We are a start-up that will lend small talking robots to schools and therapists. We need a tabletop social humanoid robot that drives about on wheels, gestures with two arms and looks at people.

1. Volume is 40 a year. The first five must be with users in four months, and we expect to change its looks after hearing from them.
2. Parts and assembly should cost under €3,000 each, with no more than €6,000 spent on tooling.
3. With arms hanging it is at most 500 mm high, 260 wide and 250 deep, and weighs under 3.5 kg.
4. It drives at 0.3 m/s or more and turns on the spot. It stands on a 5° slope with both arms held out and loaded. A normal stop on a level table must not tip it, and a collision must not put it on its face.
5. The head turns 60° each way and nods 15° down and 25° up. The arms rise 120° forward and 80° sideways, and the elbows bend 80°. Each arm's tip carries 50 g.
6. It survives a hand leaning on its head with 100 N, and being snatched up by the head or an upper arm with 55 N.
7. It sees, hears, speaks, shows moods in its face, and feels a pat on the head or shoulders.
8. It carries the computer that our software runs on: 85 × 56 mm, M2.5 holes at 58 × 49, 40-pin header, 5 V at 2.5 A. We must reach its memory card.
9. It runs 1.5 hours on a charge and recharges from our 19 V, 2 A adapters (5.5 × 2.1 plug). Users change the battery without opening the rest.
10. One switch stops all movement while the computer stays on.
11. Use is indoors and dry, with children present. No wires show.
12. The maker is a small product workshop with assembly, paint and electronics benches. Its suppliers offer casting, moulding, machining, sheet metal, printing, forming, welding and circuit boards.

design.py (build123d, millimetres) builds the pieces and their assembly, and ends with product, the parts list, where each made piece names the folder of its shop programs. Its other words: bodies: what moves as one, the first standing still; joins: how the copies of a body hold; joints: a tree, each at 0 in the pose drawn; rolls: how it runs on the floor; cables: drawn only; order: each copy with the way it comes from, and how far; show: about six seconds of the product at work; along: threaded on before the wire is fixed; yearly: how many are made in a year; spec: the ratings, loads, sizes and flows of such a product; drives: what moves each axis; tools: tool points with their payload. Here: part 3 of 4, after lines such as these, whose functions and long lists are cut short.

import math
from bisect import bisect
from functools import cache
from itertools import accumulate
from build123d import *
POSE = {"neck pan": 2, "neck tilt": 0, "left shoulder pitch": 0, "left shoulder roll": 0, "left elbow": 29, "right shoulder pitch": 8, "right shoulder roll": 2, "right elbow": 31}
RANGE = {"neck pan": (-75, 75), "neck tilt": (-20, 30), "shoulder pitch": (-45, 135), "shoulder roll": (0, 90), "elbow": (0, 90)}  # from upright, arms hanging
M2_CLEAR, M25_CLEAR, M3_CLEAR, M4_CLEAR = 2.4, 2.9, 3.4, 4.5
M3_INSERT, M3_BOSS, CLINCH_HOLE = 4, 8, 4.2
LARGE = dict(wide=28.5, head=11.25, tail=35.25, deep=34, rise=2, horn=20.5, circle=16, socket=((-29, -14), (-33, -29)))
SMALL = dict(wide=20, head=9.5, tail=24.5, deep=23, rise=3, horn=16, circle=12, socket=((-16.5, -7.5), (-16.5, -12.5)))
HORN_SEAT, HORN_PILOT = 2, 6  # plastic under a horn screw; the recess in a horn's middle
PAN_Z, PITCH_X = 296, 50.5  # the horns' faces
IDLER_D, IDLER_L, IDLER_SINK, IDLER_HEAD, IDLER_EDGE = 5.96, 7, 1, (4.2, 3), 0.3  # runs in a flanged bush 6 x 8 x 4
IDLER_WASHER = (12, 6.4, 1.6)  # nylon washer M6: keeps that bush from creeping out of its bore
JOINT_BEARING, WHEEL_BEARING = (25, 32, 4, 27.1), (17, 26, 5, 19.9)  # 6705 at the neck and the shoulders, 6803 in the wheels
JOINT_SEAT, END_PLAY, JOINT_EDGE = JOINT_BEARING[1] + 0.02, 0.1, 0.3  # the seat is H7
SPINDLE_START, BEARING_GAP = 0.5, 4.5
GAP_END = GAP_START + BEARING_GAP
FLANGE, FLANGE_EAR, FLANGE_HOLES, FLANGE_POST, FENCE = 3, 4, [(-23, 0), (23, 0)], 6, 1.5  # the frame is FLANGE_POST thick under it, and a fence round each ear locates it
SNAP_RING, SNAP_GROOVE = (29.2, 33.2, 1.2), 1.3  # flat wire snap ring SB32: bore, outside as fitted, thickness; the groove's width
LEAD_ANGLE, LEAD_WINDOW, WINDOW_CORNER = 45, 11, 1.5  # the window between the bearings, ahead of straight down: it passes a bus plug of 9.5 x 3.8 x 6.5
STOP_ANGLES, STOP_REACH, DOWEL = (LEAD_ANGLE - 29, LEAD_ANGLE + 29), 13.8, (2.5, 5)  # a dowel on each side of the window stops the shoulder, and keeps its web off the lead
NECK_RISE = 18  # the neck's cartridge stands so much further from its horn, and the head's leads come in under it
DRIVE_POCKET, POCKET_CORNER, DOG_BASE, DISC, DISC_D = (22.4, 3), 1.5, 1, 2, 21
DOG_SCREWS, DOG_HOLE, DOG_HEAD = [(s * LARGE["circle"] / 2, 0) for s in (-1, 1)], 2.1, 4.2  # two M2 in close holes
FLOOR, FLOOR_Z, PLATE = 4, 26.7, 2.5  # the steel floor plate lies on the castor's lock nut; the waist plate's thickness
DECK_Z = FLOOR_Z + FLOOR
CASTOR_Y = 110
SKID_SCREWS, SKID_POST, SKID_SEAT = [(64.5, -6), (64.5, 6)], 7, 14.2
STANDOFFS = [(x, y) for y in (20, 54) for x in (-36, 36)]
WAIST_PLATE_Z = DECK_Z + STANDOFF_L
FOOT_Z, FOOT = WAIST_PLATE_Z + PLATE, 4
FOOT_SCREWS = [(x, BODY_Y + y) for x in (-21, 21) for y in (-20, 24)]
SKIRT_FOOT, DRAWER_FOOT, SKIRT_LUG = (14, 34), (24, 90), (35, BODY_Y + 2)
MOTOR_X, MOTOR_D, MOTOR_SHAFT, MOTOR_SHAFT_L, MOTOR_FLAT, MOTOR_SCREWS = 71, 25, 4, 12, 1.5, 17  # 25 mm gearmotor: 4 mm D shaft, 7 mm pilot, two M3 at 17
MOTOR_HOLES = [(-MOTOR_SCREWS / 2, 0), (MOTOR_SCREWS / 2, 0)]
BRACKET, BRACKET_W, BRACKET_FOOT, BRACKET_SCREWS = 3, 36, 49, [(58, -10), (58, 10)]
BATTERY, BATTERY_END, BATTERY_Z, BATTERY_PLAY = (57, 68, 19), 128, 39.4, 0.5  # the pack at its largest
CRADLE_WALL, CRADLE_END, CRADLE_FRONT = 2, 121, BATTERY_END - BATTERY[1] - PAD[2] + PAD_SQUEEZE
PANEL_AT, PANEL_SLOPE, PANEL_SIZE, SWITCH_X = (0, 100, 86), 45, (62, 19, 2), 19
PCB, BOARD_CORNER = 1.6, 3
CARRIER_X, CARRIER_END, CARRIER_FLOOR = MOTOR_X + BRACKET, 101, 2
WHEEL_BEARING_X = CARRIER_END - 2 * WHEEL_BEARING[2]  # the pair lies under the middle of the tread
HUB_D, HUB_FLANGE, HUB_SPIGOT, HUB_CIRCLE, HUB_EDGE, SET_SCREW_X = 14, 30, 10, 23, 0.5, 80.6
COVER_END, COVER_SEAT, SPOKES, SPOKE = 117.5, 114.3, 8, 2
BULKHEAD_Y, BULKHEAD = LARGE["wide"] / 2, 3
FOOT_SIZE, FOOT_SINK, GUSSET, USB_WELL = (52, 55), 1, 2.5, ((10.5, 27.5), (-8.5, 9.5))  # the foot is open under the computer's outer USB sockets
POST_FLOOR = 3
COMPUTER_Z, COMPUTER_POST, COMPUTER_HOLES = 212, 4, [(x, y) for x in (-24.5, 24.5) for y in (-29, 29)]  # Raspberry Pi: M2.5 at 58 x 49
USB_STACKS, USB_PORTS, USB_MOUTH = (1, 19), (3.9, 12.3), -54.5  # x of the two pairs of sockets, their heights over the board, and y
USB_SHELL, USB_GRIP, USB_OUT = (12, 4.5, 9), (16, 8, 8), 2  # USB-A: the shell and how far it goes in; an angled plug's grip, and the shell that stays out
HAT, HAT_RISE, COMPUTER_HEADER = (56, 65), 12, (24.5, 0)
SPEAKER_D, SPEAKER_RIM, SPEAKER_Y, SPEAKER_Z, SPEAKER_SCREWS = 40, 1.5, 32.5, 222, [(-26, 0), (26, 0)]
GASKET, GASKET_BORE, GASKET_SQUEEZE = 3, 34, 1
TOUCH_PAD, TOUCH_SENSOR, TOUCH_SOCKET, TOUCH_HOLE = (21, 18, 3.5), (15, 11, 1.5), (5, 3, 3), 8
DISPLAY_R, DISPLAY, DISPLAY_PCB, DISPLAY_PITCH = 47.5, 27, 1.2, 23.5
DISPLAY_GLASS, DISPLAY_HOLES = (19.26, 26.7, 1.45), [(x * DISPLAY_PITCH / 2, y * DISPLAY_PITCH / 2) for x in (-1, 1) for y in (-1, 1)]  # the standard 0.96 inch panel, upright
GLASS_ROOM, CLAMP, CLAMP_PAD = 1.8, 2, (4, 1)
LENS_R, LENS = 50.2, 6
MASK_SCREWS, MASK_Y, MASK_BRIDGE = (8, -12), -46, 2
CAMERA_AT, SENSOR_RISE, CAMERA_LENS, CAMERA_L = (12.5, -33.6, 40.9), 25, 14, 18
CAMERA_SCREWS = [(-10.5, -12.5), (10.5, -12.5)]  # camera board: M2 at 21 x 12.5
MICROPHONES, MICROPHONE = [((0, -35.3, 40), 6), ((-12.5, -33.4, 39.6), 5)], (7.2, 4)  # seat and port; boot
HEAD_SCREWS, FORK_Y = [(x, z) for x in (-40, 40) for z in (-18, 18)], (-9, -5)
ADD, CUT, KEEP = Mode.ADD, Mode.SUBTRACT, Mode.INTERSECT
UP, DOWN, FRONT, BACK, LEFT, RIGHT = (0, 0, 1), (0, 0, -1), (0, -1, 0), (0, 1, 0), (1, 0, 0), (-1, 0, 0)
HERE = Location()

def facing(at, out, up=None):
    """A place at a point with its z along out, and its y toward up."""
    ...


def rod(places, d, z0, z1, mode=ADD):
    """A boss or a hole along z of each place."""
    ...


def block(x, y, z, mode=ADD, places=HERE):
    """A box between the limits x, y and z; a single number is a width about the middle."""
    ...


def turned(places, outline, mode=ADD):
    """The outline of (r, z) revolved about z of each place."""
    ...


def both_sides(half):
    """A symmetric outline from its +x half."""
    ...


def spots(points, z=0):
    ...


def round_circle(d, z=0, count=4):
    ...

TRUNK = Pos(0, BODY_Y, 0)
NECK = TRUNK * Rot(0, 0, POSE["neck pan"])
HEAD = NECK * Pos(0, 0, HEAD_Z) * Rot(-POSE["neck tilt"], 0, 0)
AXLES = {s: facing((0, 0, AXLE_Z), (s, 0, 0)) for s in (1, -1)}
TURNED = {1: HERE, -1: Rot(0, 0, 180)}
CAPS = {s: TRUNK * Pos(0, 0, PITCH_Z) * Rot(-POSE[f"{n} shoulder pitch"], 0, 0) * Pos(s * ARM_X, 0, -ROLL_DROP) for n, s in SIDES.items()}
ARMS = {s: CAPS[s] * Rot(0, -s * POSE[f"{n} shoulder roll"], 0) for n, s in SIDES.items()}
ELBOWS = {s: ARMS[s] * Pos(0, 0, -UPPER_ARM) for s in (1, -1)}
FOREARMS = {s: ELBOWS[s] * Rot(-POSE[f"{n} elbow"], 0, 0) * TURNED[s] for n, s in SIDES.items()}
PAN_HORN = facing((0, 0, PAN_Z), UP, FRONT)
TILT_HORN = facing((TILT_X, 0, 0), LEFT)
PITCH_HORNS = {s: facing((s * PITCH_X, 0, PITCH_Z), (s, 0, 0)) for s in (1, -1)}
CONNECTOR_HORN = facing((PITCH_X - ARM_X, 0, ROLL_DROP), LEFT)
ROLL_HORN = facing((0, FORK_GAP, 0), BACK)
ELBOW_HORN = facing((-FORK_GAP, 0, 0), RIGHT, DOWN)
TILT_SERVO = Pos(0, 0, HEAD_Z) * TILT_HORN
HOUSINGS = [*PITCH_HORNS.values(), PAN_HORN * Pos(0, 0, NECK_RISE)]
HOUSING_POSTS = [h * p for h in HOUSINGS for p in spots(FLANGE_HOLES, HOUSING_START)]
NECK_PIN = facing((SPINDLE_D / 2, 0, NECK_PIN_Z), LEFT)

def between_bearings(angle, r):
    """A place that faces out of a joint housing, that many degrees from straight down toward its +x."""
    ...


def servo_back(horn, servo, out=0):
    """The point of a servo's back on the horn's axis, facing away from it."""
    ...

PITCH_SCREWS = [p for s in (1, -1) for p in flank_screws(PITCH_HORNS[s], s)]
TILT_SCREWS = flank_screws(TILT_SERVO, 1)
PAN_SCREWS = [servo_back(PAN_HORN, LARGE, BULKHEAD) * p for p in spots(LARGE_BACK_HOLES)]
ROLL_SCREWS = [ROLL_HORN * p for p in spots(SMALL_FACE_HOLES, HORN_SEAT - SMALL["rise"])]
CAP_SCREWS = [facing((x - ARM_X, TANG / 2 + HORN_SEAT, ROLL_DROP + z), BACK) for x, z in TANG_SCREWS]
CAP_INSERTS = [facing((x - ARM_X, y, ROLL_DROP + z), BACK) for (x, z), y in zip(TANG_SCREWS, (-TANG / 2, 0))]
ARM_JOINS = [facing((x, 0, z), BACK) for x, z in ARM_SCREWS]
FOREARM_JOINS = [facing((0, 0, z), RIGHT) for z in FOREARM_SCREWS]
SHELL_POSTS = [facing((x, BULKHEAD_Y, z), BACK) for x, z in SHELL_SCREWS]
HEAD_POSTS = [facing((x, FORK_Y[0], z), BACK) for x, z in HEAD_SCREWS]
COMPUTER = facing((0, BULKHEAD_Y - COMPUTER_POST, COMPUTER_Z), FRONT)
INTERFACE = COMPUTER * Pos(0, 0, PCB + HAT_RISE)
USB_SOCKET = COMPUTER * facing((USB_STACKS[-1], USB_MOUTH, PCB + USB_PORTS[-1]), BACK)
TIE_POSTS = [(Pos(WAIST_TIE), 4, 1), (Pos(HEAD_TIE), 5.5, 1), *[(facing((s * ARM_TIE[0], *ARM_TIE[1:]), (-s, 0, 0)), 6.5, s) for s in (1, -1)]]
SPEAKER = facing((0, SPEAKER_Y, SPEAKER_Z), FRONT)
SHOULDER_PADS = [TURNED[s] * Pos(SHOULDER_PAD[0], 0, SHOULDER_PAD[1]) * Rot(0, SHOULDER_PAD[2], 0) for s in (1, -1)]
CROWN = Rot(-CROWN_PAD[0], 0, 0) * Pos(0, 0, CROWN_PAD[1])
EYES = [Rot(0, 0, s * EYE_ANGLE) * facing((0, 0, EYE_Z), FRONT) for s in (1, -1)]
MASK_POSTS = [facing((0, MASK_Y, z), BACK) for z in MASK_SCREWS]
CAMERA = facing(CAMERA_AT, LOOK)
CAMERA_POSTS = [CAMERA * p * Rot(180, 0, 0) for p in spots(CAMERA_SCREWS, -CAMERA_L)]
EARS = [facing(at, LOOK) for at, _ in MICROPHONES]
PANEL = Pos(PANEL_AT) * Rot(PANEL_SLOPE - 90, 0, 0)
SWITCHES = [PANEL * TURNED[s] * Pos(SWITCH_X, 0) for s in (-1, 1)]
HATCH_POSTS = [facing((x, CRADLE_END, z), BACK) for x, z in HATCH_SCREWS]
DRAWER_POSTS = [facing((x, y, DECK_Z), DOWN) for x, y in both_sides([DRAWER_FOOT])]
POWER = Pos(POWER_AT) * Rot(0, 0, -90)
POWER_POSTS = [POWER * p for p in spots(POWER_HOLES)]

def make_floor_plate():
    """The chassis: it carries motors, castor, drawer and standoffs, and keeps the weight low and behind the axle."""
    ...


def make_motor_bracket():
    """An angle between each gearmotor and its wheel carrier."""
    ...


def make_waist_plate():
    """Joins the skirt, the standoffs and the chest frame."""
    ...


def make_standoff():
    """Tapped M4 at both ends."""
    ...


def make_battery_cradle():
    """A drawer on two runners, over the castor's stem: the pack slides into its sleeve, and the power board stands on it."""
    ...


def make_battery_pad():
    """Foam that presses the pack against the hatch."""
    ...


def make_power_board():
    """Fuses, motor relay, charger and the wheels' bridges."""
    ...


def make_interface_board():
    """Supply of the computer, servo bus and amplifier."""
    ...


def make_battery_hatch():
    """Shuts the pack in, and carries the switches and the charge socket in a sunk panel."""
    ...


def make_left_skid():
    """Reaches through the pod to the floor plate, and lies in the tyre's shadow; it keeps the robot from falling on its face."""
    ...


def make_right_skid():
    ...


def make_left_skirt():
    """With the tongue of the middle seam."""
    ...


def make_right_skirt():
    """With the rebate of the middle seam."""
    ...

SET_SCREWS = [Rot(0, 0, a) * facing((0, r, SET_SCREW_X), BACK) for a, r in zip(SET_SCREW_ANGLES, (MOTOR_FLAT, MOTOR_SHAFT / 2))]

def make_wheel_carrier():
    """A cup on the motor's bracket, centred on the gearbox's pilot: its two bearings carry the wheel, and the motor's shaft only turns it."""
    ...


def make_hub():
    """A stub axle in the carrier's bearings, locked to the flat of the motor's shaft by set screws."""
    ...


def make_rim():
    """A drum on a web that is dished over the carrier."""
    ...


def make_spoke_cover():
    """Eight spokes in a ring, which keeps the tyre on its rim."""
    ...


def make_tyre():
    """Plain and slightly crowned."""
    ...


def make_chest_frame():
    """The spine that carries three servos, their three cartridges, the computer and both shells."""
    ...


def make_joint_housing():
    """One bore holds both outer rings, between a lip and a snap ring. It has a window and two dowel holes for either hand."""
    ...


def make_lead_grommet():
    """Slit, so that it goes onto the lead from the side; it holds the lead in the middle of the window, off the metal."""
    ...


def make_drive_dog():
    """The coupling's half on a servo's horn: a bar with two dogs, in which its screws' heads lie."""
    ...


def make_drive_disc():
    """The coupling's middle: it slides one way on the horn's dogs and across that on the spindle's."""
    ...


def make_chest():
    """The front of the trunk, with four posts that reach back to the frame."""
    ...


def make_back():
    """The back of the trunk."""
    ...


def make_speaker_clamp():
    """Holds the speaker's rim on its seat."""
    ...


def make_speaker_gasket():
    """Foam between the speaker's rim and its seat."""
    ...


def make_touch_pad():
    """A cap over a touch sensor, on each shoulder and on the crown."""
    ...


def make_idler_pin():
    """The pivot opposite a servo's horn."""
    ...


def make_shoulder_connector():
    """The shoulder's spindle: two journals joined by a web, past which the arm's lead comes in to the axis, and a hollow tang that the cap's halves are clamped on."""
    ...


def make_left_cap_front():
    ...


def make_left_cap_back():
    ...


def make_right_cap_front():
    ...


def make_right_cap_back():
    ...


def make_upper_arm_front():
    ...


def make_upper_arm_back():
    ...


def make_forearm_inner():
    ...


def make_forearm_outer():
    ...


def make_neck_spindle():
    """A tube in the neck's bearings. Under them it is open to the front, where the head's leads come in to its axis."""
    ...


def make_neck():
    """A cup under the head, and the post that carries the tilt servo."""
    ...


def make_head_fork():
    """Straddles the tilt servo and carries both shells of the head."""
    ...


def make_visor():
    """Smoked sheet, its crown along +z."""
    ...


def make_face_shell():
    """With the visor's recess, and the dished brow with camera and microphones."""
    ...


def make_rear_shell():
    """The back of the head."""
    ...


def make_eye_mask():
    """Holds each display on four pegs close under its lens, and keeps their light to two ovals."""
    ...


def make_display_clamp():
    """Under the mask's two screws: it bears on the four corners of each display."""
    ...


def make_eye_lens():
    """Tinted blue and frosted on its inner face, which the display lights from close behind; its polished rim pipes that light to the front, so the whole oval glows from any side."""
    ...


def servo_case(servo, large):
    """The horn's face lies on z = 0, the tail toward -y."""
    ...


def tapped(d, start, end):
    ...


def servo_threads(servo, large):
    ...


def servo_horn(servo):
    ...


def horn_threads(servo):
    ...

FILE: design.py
def make_large_servo_case():
    return servo_case(LARGE, True)


def make_large_servo_horn():
    return servo_horn(LARGE)


def make_small_servo_case():
    return servo_case(SMALL, False)


def make_small_servo_horn():
    return servo_horn(SMALL)


def make_gearmotor():
    r = MOTOR_D / 2
    with BuildPart() as motor:  # gearbox, can, encoder board and its magnet
        turned(HERE, [(0, 2.5), (3.5, 2.5), (3.5, 0), (r, 0), (r, -23), (r - 0.3, -23), (r - 0.3, -54), (4, -54), (4, -56), (r, -56), (r, -57.6), (7, -57.6), (7, -64), (0, -64)])
        block(13, (7.5, 12), (-63, -57.6))  # six-way socket
        rod(HERE, MOTOR_SHAFT + 0.06, -10, 3, CUT)
        rod(spots(MOTOR_HOLES), 3, -5, 0, CUT)
    return motor.part


def make_gearmotor_shaft():
    with BuildPart() as shaft:
        rod(HERE, MOTOR_SHAFT, -9.9, MOTOR_SHAFT_L)
        chamfer(shaft.edges().sort_by(Axis.Z)[-1], 0.3)
        block(5, (MOTOR_FLAT, 3), (4, MOTOR_SHAFT_L), CUT)
    return shaft.part


def make_battery():
    with BuildPart() as pack:
        block(BATTERY[0], BATTERY[1], (0, BATTERY[2]))
        fillet(pack.edges().filter_by(Axis.Y), 7)
    return pack.part


def make_computer():
    with BuildPart() as computer:
        with BuildSketch():
            with Locations((0, -10)):
                RectangleRounded(56, 85, 3)
            with Locations(*COMPUTER_HOLES):
                Circle(2.7 / 2, mode=CUT)
        extrude(amount=PCB)
        block(5.1, 50.8, (PCB, PCB + 3.4), ADD, Pos(COMPUTER_HEADER))  # 40-pin header
        block(13.2, (USB_MOUTH, -37), (PCB, PCB + 15.6), ADD, [Pos(x, 0) for x in USB_STACKS])
        ports = [facing((x, USB_MOUTH, PCB + z), BACK) for x in USB_STACKS for z in USB_PORTS]
        block(USB_SHELL[0], USB_SHELL[1] - 0.04, (0, USB_SHELL[2] + 0.2), CUT, ports)  # between their spring fingers
        block(16, (USB_MOUTH, -33.2), (PCB, PCB + 13.5), ADD, Pos(-17.7, 0))  # Ethernet
        block(14, 14, (PCB, PCB + 2.4), ADD, Pos(3, 5))  # processor
        block((-28.5, -17), 15, (PCB, PCB + 6), ADD, Pos(0, 0.5))  # HDMI
        block(12, 15, (-1.4, 0), ADD, Pos(0, 27.5))  # memory card, 2.5 proud of the edge
    return computer.part


def make_usb_plug():
    """The socket's mouth lies on z = 0; the cable leaves toward +y."""
    wide, thick, high = USB_GRIP
    with BuildPart() as plug:
        block(wide, (-thick / 2, thick), (-USB_OUT - high, -USB_OUT))
        fillet(plug.edges().filter_by(Axis.Y), 2)
        block(*USB_SHELL[:2], (-USB_OUT, USB_SHELL[2]))
    return plug.part


def make_speaker():
    r = SPEAKER_D / 2
    with BuildPart() as speaker:
        turned(HERE, [(0, 2), (r - 2.6, 0.6), (r - 2.6, 0), (r, 0), (r, SPEAKER_RIM), (r - 2.5, SPEAKER_RIM), (r - 3.7, 3), (8.5, 3), (8.5, 5.5), (0, 5.5)])
    return speaker.part


def make_eye_display():
    with BuildPart() as display:
        block(DISPLAY, DISPLAY, (-DISPLAY_PCB, 0))
        block(*DISPLAY_GLASS[:2], (0, DISPLAY_GLASS[2]))
        block(8, 4, (-DISPLAY_PCB - 3, -DISPLAY_PCB), ADD, Pos(0, -9))  # socket
        with GridLocations(DISPLAY_PITCH, DISPLAY_PITCH, 2, 2):
            Hole(M2_CLEAR / 2)
    return display.part


def make_camera():
    """The front of the lens lies on z = 0."""
    with BuildPart() as camera:
        turned(HERE, [(0, -0.4), (2.5, -0.6), (3, -1.2), (5.5, 0), (CAMERA_LENS / 2, 0), (CAMERA_LENS / 2, -CAMERA_L), (0, -CAMERA_L)])
        block(25, (-14.5, 9.5), (-CAMERA_L - 1, -CAMERA_L))
        block(9, 4, (-CAMERA_L - 4, -CAMERA_L - 1), ADD, Pos(0, -5))  # socket
        rod(spots(CAMERA_SCREWS), M2_CLEAR, -CAMERA_L - 1, -CAMERA_L, CUT)
    return camera.part


def make_microphone():
    with BuildPart() as microphone:
        rod(HERE, MICROPHONE[0], -MICROPHONE[1], 0)
        chamfer(microphone.edges().sort_by(Axis.Z)[-1], 0.3)
    return microphone.part


def make_touch_sensor():
    with BuildPart() as sensor:
        block(TOUCH_SENSOR[0], TOUCH_SENSOR[1], (0.5, TOUCH_SENSOR[2] + 0.5))
        block(*TOUCH_SOCKET[:2], (0.5 - TOUCH_SOCKET[2], 0.5))
    return sensor.part


def make_charge_socket():
    with BuildPart() as socket:
        turned(HERE, [(0, -13), (3.25, -13), (3.25, -8), (4, -8), (4, 0), (5, 0), (5, 2), (2.9, 2), (2.9, -7), (1, -7), (1, 1), (0, 1)])
    return socket.part


def make_spacer():
    with BuildPart() as spacer:
        with BuildSketch():
            RegularPolygon(2.5, 6, major_radius=False, rotation=30)
        extrude(amount=HAT_RISE)
        rod(HERE, 2.5, -6, 0)
        rod(HERE, 2.5, HAT_RISE - 6, HAT_RISE, CUT)
    return spacer.part


def bearing_rings(bore, outside, width, inner):
    """The inner ring, and the outer one with its balls and shields."""
    rings = []
    for small, large in ((bore, inner), (inner + 0.4, outside)):
        with BuildPart() as ring:
            rod(HERE, large, 0, width)
            rod(HERE, small, 0, width, CUT)
        rings.append(ring.part)
    return rings


# ---------------------------------------------------------------- fasteners

HEADS = {"ISO4762": {2: (3.8, 2, 1.5), 2.5: (4.5, 2.5, 2), 3: (5.5, 3, 2.5)}, "ISO7380": {3: (5.7, 1.65, 2), 4: (7.6, 2.2, 2.5)}, "TAPPING": {2.2: (4.2, 1.8, 1.5)}}


@cache
def screw(standard, d, length):
    head, high, key = HEADS[standard][d]
    crown = {"ISO4762": 0.92, "ISO7380": 0.55, "TAPPING": 0.67}[standard] * head / 2
    tip = (0.2, 0.8 * d) if standard == "TAPPING" else (0.38 * d, 0.12 * d)
    with BuildPart() as part:
        turned(HERE, [(0, -length), (tip[0], -length), (d / 2, tip[1] - length), (d / 2, 0), (head / 2, 0), (head / 2, high * (0.9 if standard == "ISO4762" else 0.3)),
            (crown, high), (0, high)])
        with BuildSketch(Plane.XY.offset(high)):
            RegularPolygon(key / 2, 6, major_radius=False)
        extrude(amount=-0.55 * high, mode=CUT)
    return part.part


def make_set_screw():
    with BuildPart() as part:
        turned(HERE, [(0, -5), (1.15, -5), (1.5, -4.65), (1.5, 0), (0, 0)])
        with BuildSketch():
            RegularPolygon(0.75, 6, major_radius=False)
        extrude(amount=-2, mode=CUT)
    return part.part


@cache
def insert(d, length):
    with BuildPart() as part:
        turned(HERE, [(d / 2, 0), (d / 2 + 0.5, 0), (d / 2 + 0.5, -length), (d / 2, -length)])
    return part.part


def nut(d, flats, high):
    with BuildPart() as part:
        with BuildSketch():
            RegularPolygon(flats / 2, 6, major_radius=False)
            Circle(d / 2, mode=CUT)
        extrude(amount=high)
    return part.part


def make_idler_washer():
    with BuildPart() as part:
        rod(HERE, IDLER_WASHER[0], 0, IDLER_WASHER[2])
        rod(HERE, IDLER_WASHER[1], 0, IDLER_WASHER[2], CUT)
    return part.part


def make_snap_ring():
    bore, outside, thick = SNAP_RING
    with BuildPart() as part:
        rod(HERE, outside, 0, thick)
        rod(HERE, bore, 0, thick, CUT)
        block(7, (0, outside), (0, thick), CUT)
    return part.part


def make_dowel():
    with BuildPart() as part:
        rod(HERE, DOWEL[0], 0, DOWEL[1])
        chamfer(part.edges().filter_by(GeomType.CIRCLE), 0.25)
    return part.part


def make_clinch_nut():
    with BuildPart() as part:
        turned(HERE, [(1.5, -0.9), (CLINCH_HOLE / 2, -0.9), (CLINCH_HOLE / 2, 0), (3.15, 0), (3.15, 1.5), (1.5, 1.5)])
    return part.part


# ---------------------------------------------------------------- catalogue units

BALL_CASTOR_STEM_BALL = 15  # ball diameter
BALL_CASTOR_STEM_CUP = 24  # cup diameter
BALL_CASTOR_STEM_H = 21.5  # from the seat to the floor
BALL_CASTOR_STEM_LIP = 16.4  # from the seat to the cup's lower edge
BALL_CASTOR_STEM_STEM = 6  # stem thread: M
BALL_CASTOR_STEM_L = 15  # stem length


def make_ball_castor_stem_housing():
    middle = BALL_CASTOR_STEM_BALL / 2 - BALL_CASTOR_STEM_H
    mouth = math.sqrt(BALL_CASTOR_STEM_BALL ** 2 / 4 - (middle + BALL_CASTOR_STEM_LIP) ** 2)  # the ball's radius at the lower edge
    with BuildPart() as housing:
        with Locations((0, 0, middle / 2)):
            Cylinder(BALL_CASTOR_STEM_CUP / 2, -middle)
        fillet(housing.edges().group_by(Axis.Z)[-1], BALL_CASTOR_STEM_CUP * 0.12)
        with Locations((0, 0, (middle - BALL_CASTOR_STEM_LIP) / 2)):
            Cone(mouth + 1, BALL_CASTOR_STEM_CUP / 2, BALL_CASTOR_STEM_LIP + middle)  # cover that keeps the ball in
        with Locations((0, 0, middle)):
            Sphere(BALL_CASTOR_STEM_BALL / 2 + 0.1, mode=Mode.SUBTRACT)
        with Locations((0, 0, BALL_CASTOR_STEM_L / 2)):
            Cylinder(BALL_CASTOR_STEM_STEM / 2, BALL_CASTOR_STEM_L)
        chamfer(housing.edges().group_by(Axis.Z)[-1], BALL_CASTOR_STEM_STEM * 0.1)
    return housing.part


def make_ball_castor_stem_ball():
    with BuildPart() as ball:
        with Locations((0, 0, BALL_CASTOR_STEM_BALL / 2 - BALL_CASTOR_STEM_H)):
            Sphere(BALL_CASTOR_STEM_BALL / 2)
    return ball.part


ROCKER_SWITCH_L = 21  # rim length, in front of the panel
ROCKER_SWITCH_W = 15  # rim width
ROCKER_SWITCH_RIM = 2  # rim thickness
ROCKER_SWITCH_CUT_L = 19.2  # cut-out length
ROCKER_SWITCH_CUT_W = 13  # cut-out width
ROCKER_SWITCH_PANEL_MIN = 0.8  # thinnest panel
ROCKER_SWITCH_PANEL_MAX = 2.5  # thickest panel
ROCKER_SWITCH_DEPTH = 12.5  # body depth behind the panel's front, without the tabs
ROCKER_SWITCH_TILT = 10  # tilt of the rocker to either side
ROCKER_SWITCH_TAB_W = 4.8  # width of the push-on tabs
ROCKER_SWITCH_TAB_L = 7.5  # length of the tabs
ROCKER_SWITCH_TABS = [[0, 0], [7, 0]]  # tabs' places, x and y


def make_rocker_switch_housing():
    with BuildPart() as housing:
        with Locations((0, 0, ROCKER_SWITCH_RIM / 2)):
            Box(ROCKER_SWITCH_L, ROCKER_SWITCH_W, ROCKER_SWITCH_RIM)
        fillet(housing.edges().filter_by(Axis.Z), 1)
        chamfer(housing.faces().sort_by(Axis.Z)[-1].edges(), 0.5)
        with Locations((0, 0, -ROCKER_SWITCH_DEPTH / 2)):
            Box(ROCKER_SWITCH_CUT_L - 0.3, ROCKER_SWITCH_CUT_W - 0.3, ROCKER_SWITCH_DEPTH)
        with BuildSketch(Plane.XZ):  # snap wedges at both ends; their slopes take every panel thickness
            end = ROCKER_SWITCH_CUT_L / 2 - 0.2
            Polygon((end, -ROCKER_SWITCH_PANEL_MIN), (end + 0.75, -ROCKER_SWITCH_PANEL_MAX - 0.4), (end, -ROCKER_SWITCH_DEPTH * 0.65), align=None)
            mirror(about=Plane.YZ)
        extrude(amount=ROCKER_SWITCH_CUT_W * 0.22, both=True)
        with Locations((0, 0, -2.5 - ROCKER_SWITCH_L / 10)):  # well for the rocker
            Box(ROCKER_SWITCH_CUT_L - 2.3, ROCKER_SWITCH_CUT_W - 1.7, ROCKER_SWITCH_L, align=(Align.CENTER, Align.CENTER, Align.MIN), mode=Mode.SUBTRACT)
        with Locations(Location((0, 0, ROCKER_SWITCH_RIM / 2), (90, 0, 0))):
            Cylinder(0.65, ROCKER_SWITCH_CUT_W - 0.8, mode=Mode.SUBTRACT)  # the rocker's pivots snap in here
        with Locations(*[(x, y, -ROCKER_SWITCH_DEPTH - ROCKER_SWITCH_TAB_L / 2) for x, y in ROCKER_SWITCH_TABS]):
            Box(0.8, ROCKER_SWITCH_TAB_W, ROCKER_SWITCH_TAB_L)
        with Locations(*[Location((x, y, -ROCKER_SWITCH_DEPTH - ROCKER_SWITCH_TAB_L * 0.6), (0, 90, 0)) for x, y in ROCKER_SWITCH_TABS]):
            Cylinder(ROCKER_SWITCH_TAB_W / 7, 2, mode=Mode.SUBTRACT)
    return housing.part

def make_rocker_switch_rocker():
    r, slope = ROCKER_SWITCH_CUT_L / 2 - 1.3, math.tan(math.radians(ROCKER_SWITCH_TILT))
    top = ROCKER_SWITCH_RIM / 2 + 0.3  # height of the V's bottom above the pivot
    with BuildPart() as level:
        with BuildSketch(Plane.XZ):
            Circle(r)
            Polygon((0, top), (r, top + r * slope), (r, -2), (-r, -2), (-r, top + r * slope), align=None, mode=Mode.INTERSECT)
        extrude(amount=ROCKER_SWITCH_CUT_W / 2 - 1, both=True)
        with Locations(Location((0, 0, 0), (90, 0, 0))):
            Cylinder(0.6, ROCKER_SWITCH_CUT_W - 0.9)
        with BuildSketch(Plane(Location((0.55 * r, 0, top + 0.55 * r * slope), (0, -ROCKER_SWITCH_TILT, 0)))):
            Rectangle(r * 0.4, 0.6)  # I: on
        extrude(amount=-0.2, mode=Mode.SUBTRACT)
        with BuildSketch(Plane(Location((-0.55 * r, 0, top + 0.55 * r * slope), (0, ROCKER_SWITCH_TILT, 0)))):
            Circle(r * 0.2)  # O: off
            Circle(r * 0.2 - 0.5, mode=Mode.SUBTRACT)
        extrude(amount=-0.2, mode=Mode.SUBTRACT)
    with BuildPart() as rocker:
        with Locations(Location((0, 0, ROCKER_SWITCH_RIM / 2), (0, -ROCKER_SWITCH_TILT, 0))):
            add(level.part)
    return rocker.part


FLANGED_BUSH_BORE = 6  # shaft diameter
FLANGED_BUSH_OD = 8  # housing bore
FLANGED_BUSH_L = 4  # length in all, flange included
FLANGED_BUSH_FLANGE = 12  # flange diameter
FLANGED_BUSH_T = 1  # flange thickness
FLANGED_BUSH_CH = 0.5  # length of the lead-in outside


def make_flanged_bush_bush():
    with BuildPart() as bush:
        with Locations((0, 0, FLANGED_BUSH_T - FLANGED_BUSH_L)):
            Cylinder(FLANGED_BUSH_OD / 2, FLANGED_BUSH_L, align=(Align.CENTER, Align.CENTER, Align.MIN))
        chamfer(bush.edges().filter_by(GeomType.CIRCLE).sort_by(Axis.Z)[0], FLANGED_BUSH_CH, FLANGED_BUSH_CH * math.tan(math.radians(30)),
            reference=bush.faces().filter_by(GeomType.CYLINDER)[0])
        Cylinder(FLANGED_BUSH_FLANGE / 2, FLANGED_BUSH_T, align=(Align.CENTER, Align.CENTER, Align.MIN))
        Cylinder(FLANGED_BUSH_BORE / 2, 3 * FLANGED_BUSH_L, mode=Mode.SUBTRACT)
        rims = bush.edges().filter_by(GeomType.CIRCLE)
        chamfer(rims.group_by(Axis.Z)[-1].sort_by(SortBy.RADIUS)[0], 0.3 * FLANGED_BUSH_T)
        fillet(rims.group_by(Axis.Z)[-1].sort_by(SortBy.RADIUS)[-1], 0.2 * FLANGED_BUSH_T)
    return bush.part


CABLE_TIE_BUNDLE = 9  # diameter of the bundle that it is drawn round
CABLE_TIE_W = 2.5  # strap width
CABLE_TIE_T = 1  # strap thickness
CABLE_TIE_HEAD_L = 5  # head length, along the strap
CABLE_TIE_HEAD_W = 4.7  # width across the head
CABLE_TIE_HEAD_H = 3.6  # head height, outward from the bundle


def make_cable_tie_tie():
    r = CABLE_TIE_BUNDLE / 2
    with BuildPart() as tie:
        with Locations((-r - CABLE_TIE_T / 2, 0, -r - CABLE_TIE_HEAD_H / 2)):
            Box(CABLE_TIE_HEAD_L, CABLE_TIE_HEAD_W, CABLE_TIE_HEAD_H)
            fillet(tie.edges().filter_by(Axis.Z), CABLE_TIE_HEAD_L / 5)
            fillet(tie.faces().sort_by(Axis.Z)[0].edges(), CABLE_TIE_T / 3)
            Box(CABLE_TIE_T * 2, CABLE_TIE_W + 0.6, CABLE_TIE_HEAD_H, mode=Mode.SUBTRACT)  # the slot for the tail
            Box(CABLE_TIE_T, CABLE_TIE_W, CABLE_TIE_HEAD_H)  # the tail, cut flush
        with BuildSketch(Plane.XZ):  # the strap leaves the head sideways and comes back down into it
            Circle(r + CABLE_TIE_T)
            with Locations((-(r + CABLE_TIE_T) / 2, -(r + CABLE_TIE_T) / 2)):
                Rectangle(r + CABLE_TIE_T, r + CABLE_TIE_T)
            Circle(r, mode=Mode.SUBTRACT)
            with Locations((-r / 2, -r / 2)):
                Rectangle(r, r, mode=Mode.SUBTRACT)
        extrude(amount=CABLE_TIE_W / 2, both=True)
    return tie.part


# ---------------------------------------------------------------- assembly

BOTH = (1, -1)
FLIP = Rot(180, 0, 0)
MOTORS = [AXLES[s] * Pos(0, 0, MOTOR_X) for s in BOTH]
HORNS = {"pan": [NECK * PAN_HORN], "tilt": [HEAD * TILT_HORN], "pitch": [CAPS[s] * TURNED[s] * CONNECTOR_HORN for s in BOTH], "roll": [CAPS[s] * ROLL_HORN for s in BOTH],
    "elbow": [FOREARMS[s] * ELBOW_HORN for s in BOTH]}
SERVOS = {"pan": [TRUNK * PAN_HORN], "tilt": [NECK * TILT_SERVO], "pitch": [TRUNK * PITCH_HORNS[s] for s in BOTH], "roll": [ARMS[s] * ROLL_HORN for s in BOTH],
    "elbow": [ELBOWS[s] * TURNED[s] * ELBOW_HORN for s in BOTH]}
IDLED = [("tilt", LARGE), ("roll", SMALL), ("elbow", SMALL)]
PINS = [servo_back(p, servo, -IDLER_SINK) for name, servo in IDLED for p in SERVOS[name]]
IDLER_BUSHES = [servo_back(p, servo, SMALL["rise"]) * FLIP for name, servo in IDLED for p in HORNS[name]]
DRIVES = [*HORNS["pitch"], *HORNS["pan"]]  # left shoulder, right shoulder, neck
JOINT_BEARINGS = [p * Pos(0, 0, rise + z) for p, rise in zip(DRIVES, (0, 0, NECK_RISE)) for z in (SPINDLE_START, GAP_END)]
STOP_PINS = [TRUNK * PITCH_HORNS[s] * between_bearings(-s * angle, STOP_REACH) for s in BOTH for angle in STOP_ANGLES]
WHEEL_BEARINGS = [AXLES[s] * Pos(0, 0, WHEEL_BEARING_X + z) for s in BOTH for z in (0, WHEEL_BEARING[2])]
GROMMETS = [TRUNK * PITCH_HORNS[s] * between_bearings(-s * LEAD_ANGLE, JOINT_SEAT / 2) for s in BOTH]
TIES = [TRUNK * place * facing((0, (d - CABLE_TIE_BUNDLE) / 2, 0), BACK, (0, 0, hand)) for place, d, hand in TIE_POSTS]
PADS = [*[TRUNK * p for p in SHOULDER_PADS], HEAD * CROWN]
WHITE, GREEN, BLACK = "#ecebee paint", "#3d8040 paint", "black plastic"


def horn_screws(name, servo):
    return [horn * p for horn in HORNS[name] for p in round_circle(servo["circle"], HORN_SEAT)]


if __name__ == "__main__":
    m2x5, m2x6, m2x8, m2x20, m25x6 = *(screw("ISO4762", 2, length) for length in (5, 6, 8, 20)), screw("ISO4762", 2.5, 6)
    m3x8, m3x10, m3x12 = (screw("ISO4762", 3, length) for length in (8, 10, 12))
    button3, button4, short, long = screw("ISO7380", 3, 6), screw("ISO7380", 4, 10), screw("TAPPING", 2.2, 6.5), screw("TAPPING", 2.2, 9.5)
    button3x8, button3x10, button3x16, washer, tie = *(screw("ISO7380", 3, length) for length in (8, 10, 16)), make_idler_washer(), make_cable_tie_tie()
    clinch, set_screw, spacer, m6_nut = make_clinch_nut(), make_set_screw(), make_spacer(), nut(6, 10, 5.2)
    bracket, motor, shaft, standoff = make_motor_bracket(), make_gearmotor(), make_gearmotor_shaft(), make_standoff()
    (wheel_inner, wheel_outer), (joint_inner, joint_outer) = bearing_rings(*WHEEL_BEARING), bearing_rings(*JOINT_BEARING)
    carrier, hub, rim, cover, tyre = make_wheel_carrier(), make_hub(), make_rim(), make_spoke_cover(), make_tyre()
    switch, rocker = make_rocker_switch_housing(), make_rocker_switch_rocker()
    large, large_horn, small, small_horn = make_large_servo_case(), make_large_servo_horn(), make_small_servo_case(), make_small_servo_horn()
    connector, pin, bush = make_shoulder_connector(), make_idler_pin(), make_flanged_bush_bush()
    housing, snap_ring, dowel, grommet, dog, disc = make_joint_housing(), make_snap_ring(), make_dowel(), make_lead_grommet(), make_drive_dog(), make_drive_disc()
    arm_front, arm_back, fore_inner, fore_outer = make_upper_arm_front(), make_upper_arm_back(), make_forearm_inner(), make_forearm_outer()
    pad, sensor, display, lens, microphone = make_touch_pad(), make_touch_sensor(), make_eye_display(), make_eye_lens(), make_microphone()
    castor = Pos(0, CASTOR_Y, BALL_CASTOR_STEM_H)
    assembly = Compound(children=[
        HERE * make_floor_plate(),  # Floor plate-1
        *[TURNED[s] * bracket for s in BOTH],  # Motor bracket
        *[TURNED[s] * p * clinch for s in BOTH for p in spots(BRACKET_SCREWS, DECK_Z + BRACKET)],  # Bracket nut
        *[TURNED[s] * p * FLIP * button3x10 for s in BOTH for p in spots(BRACKET_SCREWS, FLOOR_Z)],  # Bracket screw, thread lock
        *[p * motor for p in MOTORS],  # Wheel gearmotor
        *[p * shaft for p in MOTORS],  # Wheel gearmotor shaft
        *[AXLES[s] * carrier for s in BOTH],  # Wheel carrier
        *[m * p * button3x8 for m in MOTORS for p in spots(MOTOR_HOLES, BRACKET + CARRIER_FLOOR)],  # Motor screw, thread lock
        castor * make_ball_castor_stem_housing(),  # Ball castor-1
        castor * make_ball_castor_stem_ball(),  # Castor ball-1
        *[Pos(0, CASTOR_Y, z) * m6_nut for z in (BALL_CASTOR_STEM_H, DECK_Z)],  # Castor nut, thread lock
        HERE * make_battery_cradle(),  # Battery cradle-1
        *[p * insert(3, 4) for p in (*POWER_POSTS, *DRAWER_POSTS)],  # Cradle insert
        *[p * insert(3, 6) for p in HATCH_POSTS],  # Hatch insert
        *[p * Pos(0, 0, FLOOR + FOOT) * m3x12 for p in DRAWER_POSTS],  # Drawer screw
        Pos(0, BATTERY_END - BATTERY[1] / 2, BATTERY_Z) * make_battery(),  # Battery-1
        facing((0, CRADLE_FRONT, BATTERY_Z + BATTERY[2] / 2), BACK) * make_battery_pad(),  # Battery pad-1
        POWER * make_power_board(),  # Power board-1
        *[p * Pos(0, 0, PCB) * button3 for p in POWER_POSTS],  # Power board screw
        HERE * make_battery_hatch(),  # Battery hatch-1
        *[p * Pos(0, 0, POST_FLOOR) * m3x8 for p in HATCH_POSTS],  # Hatch screw
        SWITCHES[0] * switch,  # Main switch-1
        SWITCHES[0] * rocker,  # Main switch rocker-1
        SWITCHES[1] * switch,  # Stop switch-1
        SWITCHES[1] * rocker,  # Stop switch rocker-1
        PANEL * make_charge_socket(),  # Charge socket-1
        PANEL * Pos(0, 0, -PANEL_SIZE[2] - 2.5) * nut(8, 11, 2.5),  # Socket nut-1
        *[p * standoff for p in spots(STANDOFFS, DECK_Z)],  # Standoff
        *[p * button4 for p in [*[p * FLIP for p in spots(STANDOFFS, FLOOR_Z)], *spots(STANDOFFS, FOOT_Z)]],  # Standoff screw, thread lock
        Pos(0, 0, WAIST_PLATE_Z) * make_waist_plate(),  # Waist plate-1
        *[p * FLIP * clinch for p in spots([*FOOT_SCREWS, *both_sides([SKIRT_LUG])], WAIST_PLATE_Z)],  # Waist nut
        HERE * make_left_skirt(),  # Left skirt-1
        HERE * make_right_skirt(),  # Right skirt-1
        *[p * m3x8 for p in [*[p * FLIP for p in spots(both_sides([SKIRT_FOOT]), FLOOR_Z - FOOT)], *spots(both_sides([SKIRT_LUG]), FOOT_Z + FOOT)]],  # Skirt screw
        HERE * make_left_skid(),  # Left skid-1
        HERE * make_right_skid(),  # Right skid-1
        *[TURNED[s] * p * FLIP * button3x16 for s in BOTH for p in spots(SKID_SCREWS, SKID_SEAT)],  # Skid screw, thread lock
        *[AXLES[s] * hub for s in BOTH],  # Hub
        *[p * wheel_inner for p in WHEEL_BEARINGS],  # Wheel bearing inner
        *[p * wheel_outer for p in WHEEL_BEARINGS],  # Wheel bearing outer
        *[AXLES[s] * p * Pos(0, 0, 5) * set_screw for s in BOTH for p in SET_SCREWS],  # Hub set screw, thread lock
        *[AXLES[s] * rim for s in BOTH],  # Rim
        *[AXLES[s] * tyre for s in BOTH],  # Tyre
        *[AXLES[s] * cover for s in BOTH],  # Spoke cover
        *[AXLES[s] * p * m3x12 for s in BOTH for p in round_circle(HUB_CIRCLE, COVER_SEAT)],  # Wheel screw, thread lock
        TRUNK * make_chest_frame(),  # Chest frame-1
        *[p * button3x8 for p in spots(FOOT_SCREWS, FOOT_Z + FOOT - FOOT_SINK)],  # Frame screw, thread lock
        *[p * tie for p in TIES],  # Cable tie
        SERVOS["pan"][0] * large,  # Pan servo-1
        HORNS["pan"][0] * Rot(0, 0, 45) * large_horn,  # Pan servo horn-1
        *[TRUNK * p * m25x6 for p in PAN_SCREWS],  # Pan servo screw, thread lock
        *[p * large for p in SERVOS["pitch"]],  # Pitch servo
        *[p * Rot(0, 0, 45) * large_horn for p in HORNS["pitch"]],  # Pitch servo horn
        *[TRUNK * p * m25x6 for p in PITCH_SCREWS],  # Pitch servo screw, thread lock
        *[TRUNK * COMPUTER * p * insert(2.5, 4) for p in spots(COMPUTER_HOLES)],  # Frame insert
        TRUNK * COMPUTER * make_computer(),  # Computer-1
        TRUNK * USB_SOCKET * make_usb_plug(),  # USB plug-1
        *[TRUNK * COMPUTER * p * spacer for p in spots(COMPUTER_HOLES, PCB)],  # Board spacer
        TRUNK * INTERFACE * make_interface_board(),  # Interface board-1
        *[TRUNK * INTERFACE * p * m25x6 for p in spots(COMPUTER_HOLES, PCB)],  # Interface board screw
        *[p * dog for p in DRIVES],  # Drive dog
        *[d * p * m2x5 for d in DRIVES for p in spots(DOG_SCREWS, DOG_BASE)],  # Dog screw, thread lock
        *[p * Pos(0, 0, DOG_BASE) * disc for p in DRIVES],  # Drive disc
        *[p * connector for p in HORNS["pitch"]],  # Shoulder connector
        HORNS["pan"][0] * make_neck_spindle(),  # Neck spindle-1
        *[p * joint_inner for p in JOINT_BEARINGS],  # Joint bearing inner
        *[p * joint_outer for p in JOINT_BEARINGS],  # Joint bearing outer
        *[TRUNK * p * housing for p in HOUSINGS],  # Joint housing
        *[TRUNK * p * Pos(0, 0, SPINDLE_START - SNAP_RING[2]) * snap_ring for p in HOUSINGS],  # Joint snap ring
        *[p * dowel for p in STOP_PINS],  # Stop pin
        *[p * grommet for p in GROMMETS],  # Lead grommet
        *[TRUNK * p * insert(3, 6) for p in HOUSING_POSTS],  # Housing insert
        *[TRUNK * p * Pos(0, 0, FLANGE) * button3x8 for p in HOUSING_POSTS],  # Housing screw, thread lock
        NECK * make_neck(),  # Neck-1
        HORNS["pan"][0] * NECK_PIN * Pos(0, 0, -DOWEL[1]) * dowel,  # Neck pin-1
        TRUNK * make_chest(),  # Chest shell-1
        *[TRUNK * p * insert(3, 6) for p in SHELL_POSTS],  # Chest insert
        TRUNK * make_back(),  # Back shell-1
        *[TRUNK * p * Pos(0, 0, BULKHEAD + POST_FLOOR) * m3x10 for p in SHELL_POSTS],  # Back screw
        TRUNK * SPEAKER * Pos(0, 0, GASKET_SQUEEZE - GASKET) * make_speaker_gasket(),  # Speaker gasket-1
        TRUNK * SPEAKER * make_speaker(),  # Speaker-1
        TRUNK * SPEAKER * Pos(0, 0, SPEAKER_RIM) * make_speaker_clamp(),  # Speaker clamp-1
        *[TRUNK * SPEAKER * p * short for p in spots(SPEAKER_SCREWS, SPEAKER_RIM + 2)],  # Speaker screw
        *[p * pad for p in PADS],  # Touch pad
        *[p * sensor for p in PADS],  # Touch sensor
        CAPS[1] * make_left_cap_front(),  # Left cap front-1
        CAPS[1] * make_left_cap_back(),  # Left cap back-1
        CAPS[-1] * make_right_cap_front(),  # Right cap front-1
        CAPS[-1] * make_right_cap_back(),  # Right cap back-1
        *[CAPS[s] * facing((s * p.position.X, p.position.Y, p.position.Z), BACK) * insert(2, 4) for s in BOTH for p in CAP_INSERTS],  # Cap insert
        *[CAPS[s] * facing((s * p.position.X, p.position.Y, p.position.Z), BACK) * m2x20 for s in BOTH for p in CAP_SCREWS],  # Cap screw, thread lock
        *[p * small for p in SERVOS["roll"]],  # Roll servo
        *[p * small_horn for p in HORNS["roll"]],  # Roll servo horn
        *[p * m2x6 for p in horn_screws("roll", SMALL)],  # Roll horn screw, thread lock
        *[ARMS[s] * p * m2x6 for s in BOTH for p in ROLL_SCREWS],  # Roll servo screw, thread lock
        *[ARMS[s] * arm_front for s in BOTH],  # Upper arm front
        *[ARMS[s] * arm_back for s in BOTH],  # Upper arm back
        *[ARMS[s] * p * Pos(0, 0, HORN_SEAT) * long for s in BOTH for p in ARM_JOINS],  # Upper arm screw
        *[p * small for p in SERVOS["elbow"]],  # Elbow servo
        *[p * small_horn for p in HORNS["elbow"]],  # Elbow servo horn
        *[p * m2x6 for p in horn_screws("elbow", SMALL)],  # Elbow horn screw, thread lock
        *[FOREARMS[s] * fore_inner for s in BOTH],  # Forearm inner
        *[FOREARMS[s] * fore_outer for s in BOTH],  # Forearm outer
        *[FOREARMS[s] * p * Pos(0, 0, HORN_SEAT) * long for s in BOTH for p in FOREARM_JOINS],  # Forearm screw
        *[p * pin for p in PINS],  # Idler pin
        *[p * Pos(0, 0, IDLER_SINK) * washer for p in PINS],  # Idler washer
        *[p * Pos(0, 0, IDLER_L - IDLER_HEAD[1]) * m2x8 for p in PINS],  # Idler screw, thread lock
        *[p * bush for p in IDLER_BUSHES],  # Idler bush
        SERVOS["tilt"][0] * large,  # Tilt servo-1
        HORNS["tilt"][0] * large_horn,  # Tilt servo horn-1
        *[NECK * p * m25x6 for p in TILT_SCREWS],  # Tilt servo screw, thread lock
        HEAD * make_head_fork(),  # Head fork-1
        *[p * m2x6 for p in horn_screws("tilt", LARGE)],  # Tilt horn screw, thread lock
        HEAD * make_face_shell(),  # Face shell-1
        *[HEAD * p * insert(3, 6) for p in HEAD_POSTS],  # Face insert
        HEAD * facing((0, 0, 0), FRONT) * make_visor(),  # Visor-1
        HEAD * make_eye_mask(),  # Eye mask-1
        *[HEAD * p * Pos(0, 0, MASK_BRIDGE + CLAMP) * long for p in MASK_POSTS],  # Mask screw
        *[HEAD * p * Pos(0, 0, LENS_R) * lens for p in EYES],  # Eye lens
        *[HEAD * p * Pos(0, 0, DISPLAY_R) * display for p in EYES],  # Eye display
        HEAD * make_display_clamp(),  # Display clamp-1
        HEAD * CAMERA * make_camera(),  # Camera-1
        *[HEAD * p * Pos(0, 0, 1) * short for p in CAMERA_POSTS],  # Camera screw
        *[HEAD * p * microphone for p in EARS],  # Microphone
        HEAD * make_rear_shell(),  # Rear head shell-1
        *[HEAD * p * Pos(0, 0, FORK_Y[1] - FORK_Y[0] + 2) * m3x10 for p in HEAD_POSTS],  # Head screw
    ])


# ---------------------------------------------------------------- product


def made(name, material="PA12", finish="light grey plastic", **more):
    return {name: {"folder": name.lower().replace(" ", "_"), "material": material, "finish": finish, **more}}


def unit(name, material, finish, grams, **more):
    return {"bought": name, "material": material, "finish": finish, "grams": grams, **more}


# Threads that turn or shake are locked: by medium-strength lock in metal, by a nylon patch in the servos.
LOCKED = {"Bracket screw", "Motor screw", "Castor nut", "Standoff screw", "Skid screw", "Hub set screw", "Wheel screw", "Frame screw", "Housing screw", "Dog screw", "Cap screw", "Idler screw",
    *[f"{joint} horn screw" for joint in ("Tilt", "Roll", "Elbow")], *[f"{joint} servo screw" for joint in ("Pan", "Tilt", "Pitch", "Roll")]}


def called(name):
    return f"{name}, thread lock" if name in LOCKED else name


def copies(name, *numbers):
    return [f"{called(name)}-{k}" for k in numbers]


def batch(name, size, k=1):
    """The k-th set of that many copies."""
    return copies(name, *range((k - 1) * size + 1, k * size + 1))


def point(place, *at):
    return [round(v, 2) for v in (place * Pos(*at)).position]


def way(place, direction=UP):
    return [round(v, 5) for v in (place * Pos(direction)).position - place.position]


def put(names, direction=None, travel=30, place=HERE):
    step = {"put": [names] if isinstance(names, str) else names}
    return {**step, "from": way(place, direction), "travel": travel} if direction else step


def hinge(name, on, moves, place, axis, kind):
    low, high = RANGE[kind]
    return {"name": name, "type": "hinge", "on": on, "moves": moves, "at": point(place, 0, 0, 0), "axis": way(place, axis), "range": [low - POSE[name], high - POSE[name]]}


LARGE_SERVO = "bus servo 28.5 x 46.5 x 34, 11.1 V 1.3 A, 258:1, 1.4 N m, 57 rpm, 12-bit magnetic encoder"
SMALL_SERVO = "bus servo 20 x 34 x 26, 11.1 V 0.8 A, 288:1, 0.92 N m, 65 rpm, 12-bit magnetic encoder"
GEARMOTOR = "gear motor 25 mm, 12 V 1.8 A, 78:1, 75 rpm, 1.3 N m, magnetic encoder, suppression capacitor"
CASTOR = "ball castor with stem 15, M6 x 15, nylon ball, 10 kg"
THIN_BEARING = "thin section ball bearing 6705 2RS, 25 x 32 x 4, 0.84 kN static"
ROCKER = "rectangular rocker switch 21 x 15, cut-out 19.2 x 13, 1-pole, 10 A"
SCREWS = {
    "ISO4762 M2x5": ["Dog screw"], "ISO4762 M2x6": ["Tilt horn screw", "Roll horn screw", "Elbow horn screw", "Roll servo screw"],
    "ISO4762 M2x8": ["Idler screw"], "ISO4762 M2x20": ["Cap screw"], "ISO2338 2.5x5": ["Stop pin", "Neck pin"],
    "ISO4762 M2.5x6": ["Pan servo screw", "Pitch servo screw", "Tilt servo screw", "Interface board screw"],
    "ISO4762 M3x8": ["Skirt screw", "Hatch screw"], "ISO4762 M3x10": ["Back screw", "Head screw"], "ISO4762 M3x12": ["Drawer screw", "Wheel screw"],
    "ISO7380 M3x6": ["Power board screw"], "ISO7380 M3x8": ["Motor screw", "Frame screw", "Housing screw"], "ISO7380 M3x10": ["Bracket screw"], "ISO7380 M3x16": ["Skid screw"],
    "ISO7380 M4x10": ["Standoff screw"], "ISO4026 M3x5": ["Hub set screw"],
    "TAPPING 2.2x6.5": ["Speaker screw", "Camera screw"], "TAPPING 2.2x9.5": ["Upper arm screw", "Forearm screw", "Mask screw"],
    "INSERT M2x4": ["Cap insert"], "INSERT M2.5x4": ["Frame insert"], "INSERT M3x4": ["Cradle insert"], "INSERT M3x6": ["Chest insert", "Face insert", "Hatch insert", "Housing insert"],
    "CLINCH M3": ["Bracket nut", "Waist nut"], "ISO4032 M6": ["Castor nut"], "NYLON M6": ["Idler washer"],
}

pieces = {
    **made("Floor plate", "mild steel S235", "zinc steel"), **made("Motor bracket", "mild steel S235", "zinc steel"), **made("Waist plate", "aluminium 5052-H32", "aluminium"),
    **made("Standoff", "aluminium 6061-T6", "aluminium"), **made("Hub", "aluminium 6061-T6", "black anodised aluminium"),
    **made("Wheel carrier", "aluminium 6061-T6", "black anodised aluminium"),
    **made("Battery cradle", finish=BLACK), **made("Battery hatch", finish=WHITE), **made("Battery pad", "foam", "dark grey foam"), **made("Speaker gasket", "foam", "dark grey foam"),
    **made("Power board", "FR4", "green"), **made("Interface board", "FR4", "green"),
    **made("Left skirt", finish=WHITE), **made("Right skirt", finish=WHITE), **made("Left skid", finish=BLACK), **made("Right skid", finish=BLACK),
    **made("Rim", finish="#1b2a1d paint"), **made("Spoke cover", finish=WHITE), **made("Tyre", "rubber NR", "black rubber"),
    **made("Chest frame"), **made("Chest shell", finish=WHITE), **made("Back shell", finish=WHITE), **made("Speaker clamp", finish=BLACK), **made("Touch pad", finish="#d8d8dc paint"),
    **made("Idler pin", "stainless steel 303", "stainless steel"), **made("Drive dog", "aluminium 6061-T6", "aluminium"), **made("Drive disc", "acetal (POM)", "white plastic"),
    **{k: v for name in ("Joint housing", "Shoulder connector", "Neck spindle") for k, v in made(name, "aluminium 6061-T6", "black anodised aluminium").items()},
    **made("Lead grommet", "silicone", "black rubber"),
    **{k: v for side in ("Left", "Right") for half in ("front", "back") for k, v in made(f"{side} cap {half}", finish=GREEN).items()},
    **made("Upper arm front", finish=WHITE), **made("Upper arm back", finish=WHITE), **made("Forearm inner", finish=GREEN), **made("Forearm outer", finish=GREEN),
    **made("Neck", finish="#1d3320 paint"), **made("Head fork", finish=BLACK), **made("Face shell", finish=WHITE), **made("Rear head shell", finish=WHITE),
    **made("Visor", "PETG", "#26272b plastic"), **made("Eye mask", finish=BLACK), **made("Display clamp", finish=BLACK), **made("Eye lens", "acrylic", "#46a8ff plastic"),
    **{f"{name} servo": unit(LARGE_SERVO, "pa6, glass-filled", BLACK, 53, threads=servo_threads(LARGE, True)) for name in ("Pan", "Tilt", "Pitch")},
    **{f"{name} servo horn": unit(LARGE_SERVO, "pa6, glass-filled", "grey plastic", 4, threads=horn_threads(LARGE)) for name in ("Pan", "Tilt", "Pitch")},
    **{f"{name} servo": unit(SMALL_SERVO, "pa6, glass-filled", BLACK, 21, threads=servo_threads(SMALL, False)) for name in ("Roll", "Elbow")},
    **{f"{name} servo horn": unit(SMALL_SERVO, "pa6, glass-filled", "grey plastic", 2, threads=horn_threads(SMALL)) for name in ("Roll", "Elbow")},
    "Wheel gearmotor": unit(GEARMOTOR, "steel", "zinc steel", 98, threads=[tapped(3, (x, y, 0), (x, y, -5)) for x, y in MOTOR_HOLES]),
    "Wheel gearmotor shaft": unit(GEARMOTOR, "steel", "steel", 2),
    **{f"Wheel bearing {ring}": {"bought": "BEARING 6803"} for ring in ("inner", "outer")},
    **{f"Joint bearing {ring}": unit(THIN_BEARING, "bearing steel 100Cr6", "steel", grams) for ring, grams in (("inner", 2.5), ("outer", 4))},
    "Joint snap ring": unit("flat wire snap ring SB32, for a bore 32, 1.2 thick", "spring steel", "blackened steel", 1.7, flexible=True),
    "Ball castor": unit(CASTOR, "zinc steel", "zinc steel", 38.4, threads=[{"male": True, "d": 6, "pitch": 1, "from": [0, 0, 0], "to": [0, 0, BALL_CASTOR_STEM_L]}]),
    "Castor ball": unit(CASTOR, "pa6", "white nylon", 2),
    "Battery": unit("lithium-ion pack 3S 18650, 11.1 V 2.6 Ah, with 15 A protection and balancing board and thermistor", "lithium cells in shrink sleeve", "blue plastic", 155),
    **{f"{name} switch": unit(ROCKER, "pa66", colour, 3) for name, colour in (("Main", BLACK), ("Stop", BLACK))},
    **{f"{name} switch rocker": unit(ROCKER, "pa66", colour, 1) for name, colour in (("Main", BLACK), ("Stop", "red plastic"))},
    "Charge socket": {"bought": "JACK 5.5x2.1"},
    "Socket nut": unit("panel nut M8 x 1, 11 across flats", "brass, nickel-plated", "nickel", 1.1, threads=[{"male": False, "d": 8, "pitch": 1, "from": [0, 0, 0], "to": [0, 0, 2.5]}]),
    "Computer": unit("single-board computer 85 x 56 (Raspberry Pi 3 B), 5 V 2.5 A, with memory card", "glass epoxy board", "green", 45),
    "Board spacer": unit("male-female hexagon standoff M2.5 x 12 + 6, 5 across flats, brass", "brass", "brass", 2,
        threads=[tapped(2.5, (0, 0, HAT_RISE), (0, 0, HAT_RISE - 6)), {**tapped(2.5, (0, 0, 0), (0, 0, -6)), "male": True}]),
    "USB plug": unit("angled USB-A plug, moulded on the camera's lead", "pvc", BLACK, 4),
    "Speaker": unit("loudspeaker 40 mm, 8 ohm, 1 W", "zinc steel", "blackened steel", 11),
    "Touch sensor": unit("capacitive touch sensor module 15 x 11, 3.3 V", "glass epoxy board", "red plastic", 0.6),
    "Eye display": unit("OLED display module 0.96 inch, blue, 128 x 64, I2C, 3.3 V", "glass epoxy board", "blue plastic", 4),
    "Camera": unit("USB camera module 25 x 24 with M12 lens and two microphone inputs, 5 V 0.2 A", "glass epoxy board", BLACK, 9),
    "Microphone": unit("electret microphone 6 mm in a rubber boot", "rubber", "black rubber", 0.4),
    "Idler bush": unit("flanged plain bush 6 x 8 x 4, flange 12, plastic", "filled pa6 with solid lubricant", "dark grey plastic", 0.22),
    "Cable tie": unit("cable tie 2.5 x 100, nylon, 80 N", "pa66", "natural white nylon", 0.3, flexible=True),
    **{called(name): {"bought": size} for size, names in SCREWS.items() for name in names},
}

bodies = {
    "base": ["Floor plate-1"],
    "castor ball": ["Castor ball-1"],
    "neck": ["Neck-1", "Neck spindle-1", "Neck pin-1", "Pan servo horn-1", "Drive dog-3", "Drive disc-3", *batch("Dog screw", 2, 3), *batch("Joint bearing inner", 2, 3), "Tilt servo-1",
             "Idler pin-1", "Idler washer-1", *copies("Idler screw", 1), *batch("Tilt servo screw", 4)],
    "head": ["Head fork-1", "Tilt servo horn-1", "Idler bush-1", "Face shell-1", "Rear head shell-1", "Visor-1", "Eye mask-1", "Display clamp-1", "Camera-1", "Touch pad-3", "Touch sensor-3",
             *[c for name in ("Tilt horn screw", "Face insert", "Head screw") for c in batch(name, 4)],
                 *[c for name in ("Eye lens", "Eye display", "Mask screw", "Camera screw", "Microphone") for c in batch(name, 2)]],
}
joints = [
    {"name": "castor", "type": "hinge", "on": "base", "moves": "castor ball", "at": [0, CASTOR_Y, BALL_CASTOR_STEM_BALL / 2], "axis": RIGHT},  # the ball rolls every way
    hinge("neck pan", "base", "neck", NECK * Pos(0, 0, PAN_Z), UP, "neck pan"),
    hinge("neck tilt", "neck", "head", HEAD, RIGHT, "neck tilt"),
]
# What the drives give at the pack's 11.1 V, the wheels at their bridges' limit of 0.64 A, the elbows at the torque limit set in their servos. None has a brake: with the power off the arms sink, and the wheels can be pushed.
LARGE_DRIVE, SMALL_DRIVE, WHEEL_DRIVE = {"rated": 0.45, "peak": 1.4, "speed": 340}, {"rated": 0.3, "peak": 0.92, "speed": 390}, {"rated": 0.33, "peak": 0.41, "speed": 415}
ELBOW_DRIVE = {**SMALL_DRIVE, "rated": 0.2, "peak": 0.2}
# Both wheels together give 0.82 N m, less than the 0.9 N m that holds the tail down. With both arms ahead and the payload on them it bears 1.3 m/s2, so their controller
# on the power board changes speed by a ramp, whatever it is told and also when the bus falls silent: 0.39 m/s in 0.5 s is 0.78 m/s2. If it is pushed, or runs into
# something, it noses over onto its skids and falls back. With the stop switch open the bridges let go, and it coasts.
WHEEL_RAMP = 0.5  # seconds between rest and full speed, up or down

drives = [{"joint": f"neck {name}", "by": [f"{name.title()} servo-1", f"{name.title()} servo horn-1"], **LARGE_DRIVE} for name in ("pan", "tilt")]
# The idler bushes are pressed into reamed bores. Foam and touch sensors are self-adhesive; the microphones are bedded in silicone.
# The bearings are pressed onto their journals. In the wheel carriers their outer rings are set in a retaining compound of medium strength, which a puller parts.
# The shoulder pads lie across the seam and are glued to the chest alone, so that the back comes off.
joins = [
    *[[c, host, "press"] for host, names in {
        "Waist plate-1": batch("Waist nut", 6), "Battery cradle-1": batch("Cradle insert", 6) + batch("Hatch insert", 2), "Chest frame-1": batch("Frame insert", 4) + batch("Housing insert", 6),
        "Chest shell-1": batch("Chest insert", 4), "Face shell-1": batch("Face insert", 4), "Head fork-1": ["Idler bush-1"], "Computer-1": ["USB plug-1"],
        "Neck spindle-1": [*batch("Joint bearing inner", 2, 3), "Neck pin-1"]}.items() for c in names],
    *[[f"{name} switch-1", "Battery hatch-1", "snap"] for name in ("Main", "Stop")], *[[c, "Chest frame-1", "tie"] for c in batch("Cable tie", 4)],
    ["Neck-1", "Neck spindle-1", "glue"], *[[f"Joint snap ring-{k}", f"Joint housing-{k}", "snap"] for k in (1, 2, 3)],
    ["Battery pad-1", "Battery cradle-1", "glue"], ["Speaker gasket-1", "Back shell-1", "glue"],
    *[[c, "Face shell-1", "glue"] for c in ("Visor-1", *batch("Microphone", 2))], *[[c, "Eye mask-1", "glue"] for c in batch("Eye lens", 2)],
    *[[f"Touch sensor-{k}", f"Touch pad-{k}", "glue"] for k in (1, 2, 3)],
    *[[f"Touch pad-{k}", host, "glue"] for k, host in ((1, "Chest shell-1"), (2, "Chest shell-1"), (3, "Rear head shell-1"))],
]


def pressed_on(name, numbers, direction):
    return [put([f"{name} bearing inner-{k}", f"{name} bearing outer-{k}"], direction, 40) for k in numbers]


def cartridge(name, k, spindle, out, *last):
    """The k-th cartridge is built on the bench, and goes onto the frame over its coupling."""
    inward = tuple(-v for v in out)
    return [
        put(f"Drive dog-{k}", out, 25), put(batch("Dog screw", 2, k), out, 25), put(f"Drive disc-{k}", out, 25),
        {"group": f"{name} spindle", "steps": [put(spindle), *pressed_on("Joint", [2 * k - 1], inward), *pressed_on("Joint", [2 * k], out)]},
        {"group": f"{name} cartridge", "steps": [put(f"Joint housing-{k}"), put(f"@{name} spindle", inward, 45), put(f"Joint snap ring-{k}", inward, 25), *last]},
        put(f"@{name} cartridge", out, 30), put(batch("Housing screw", 2, k), out, 30),
    ]


motor_steps, wheel_steps, arm_steps = [], [], []
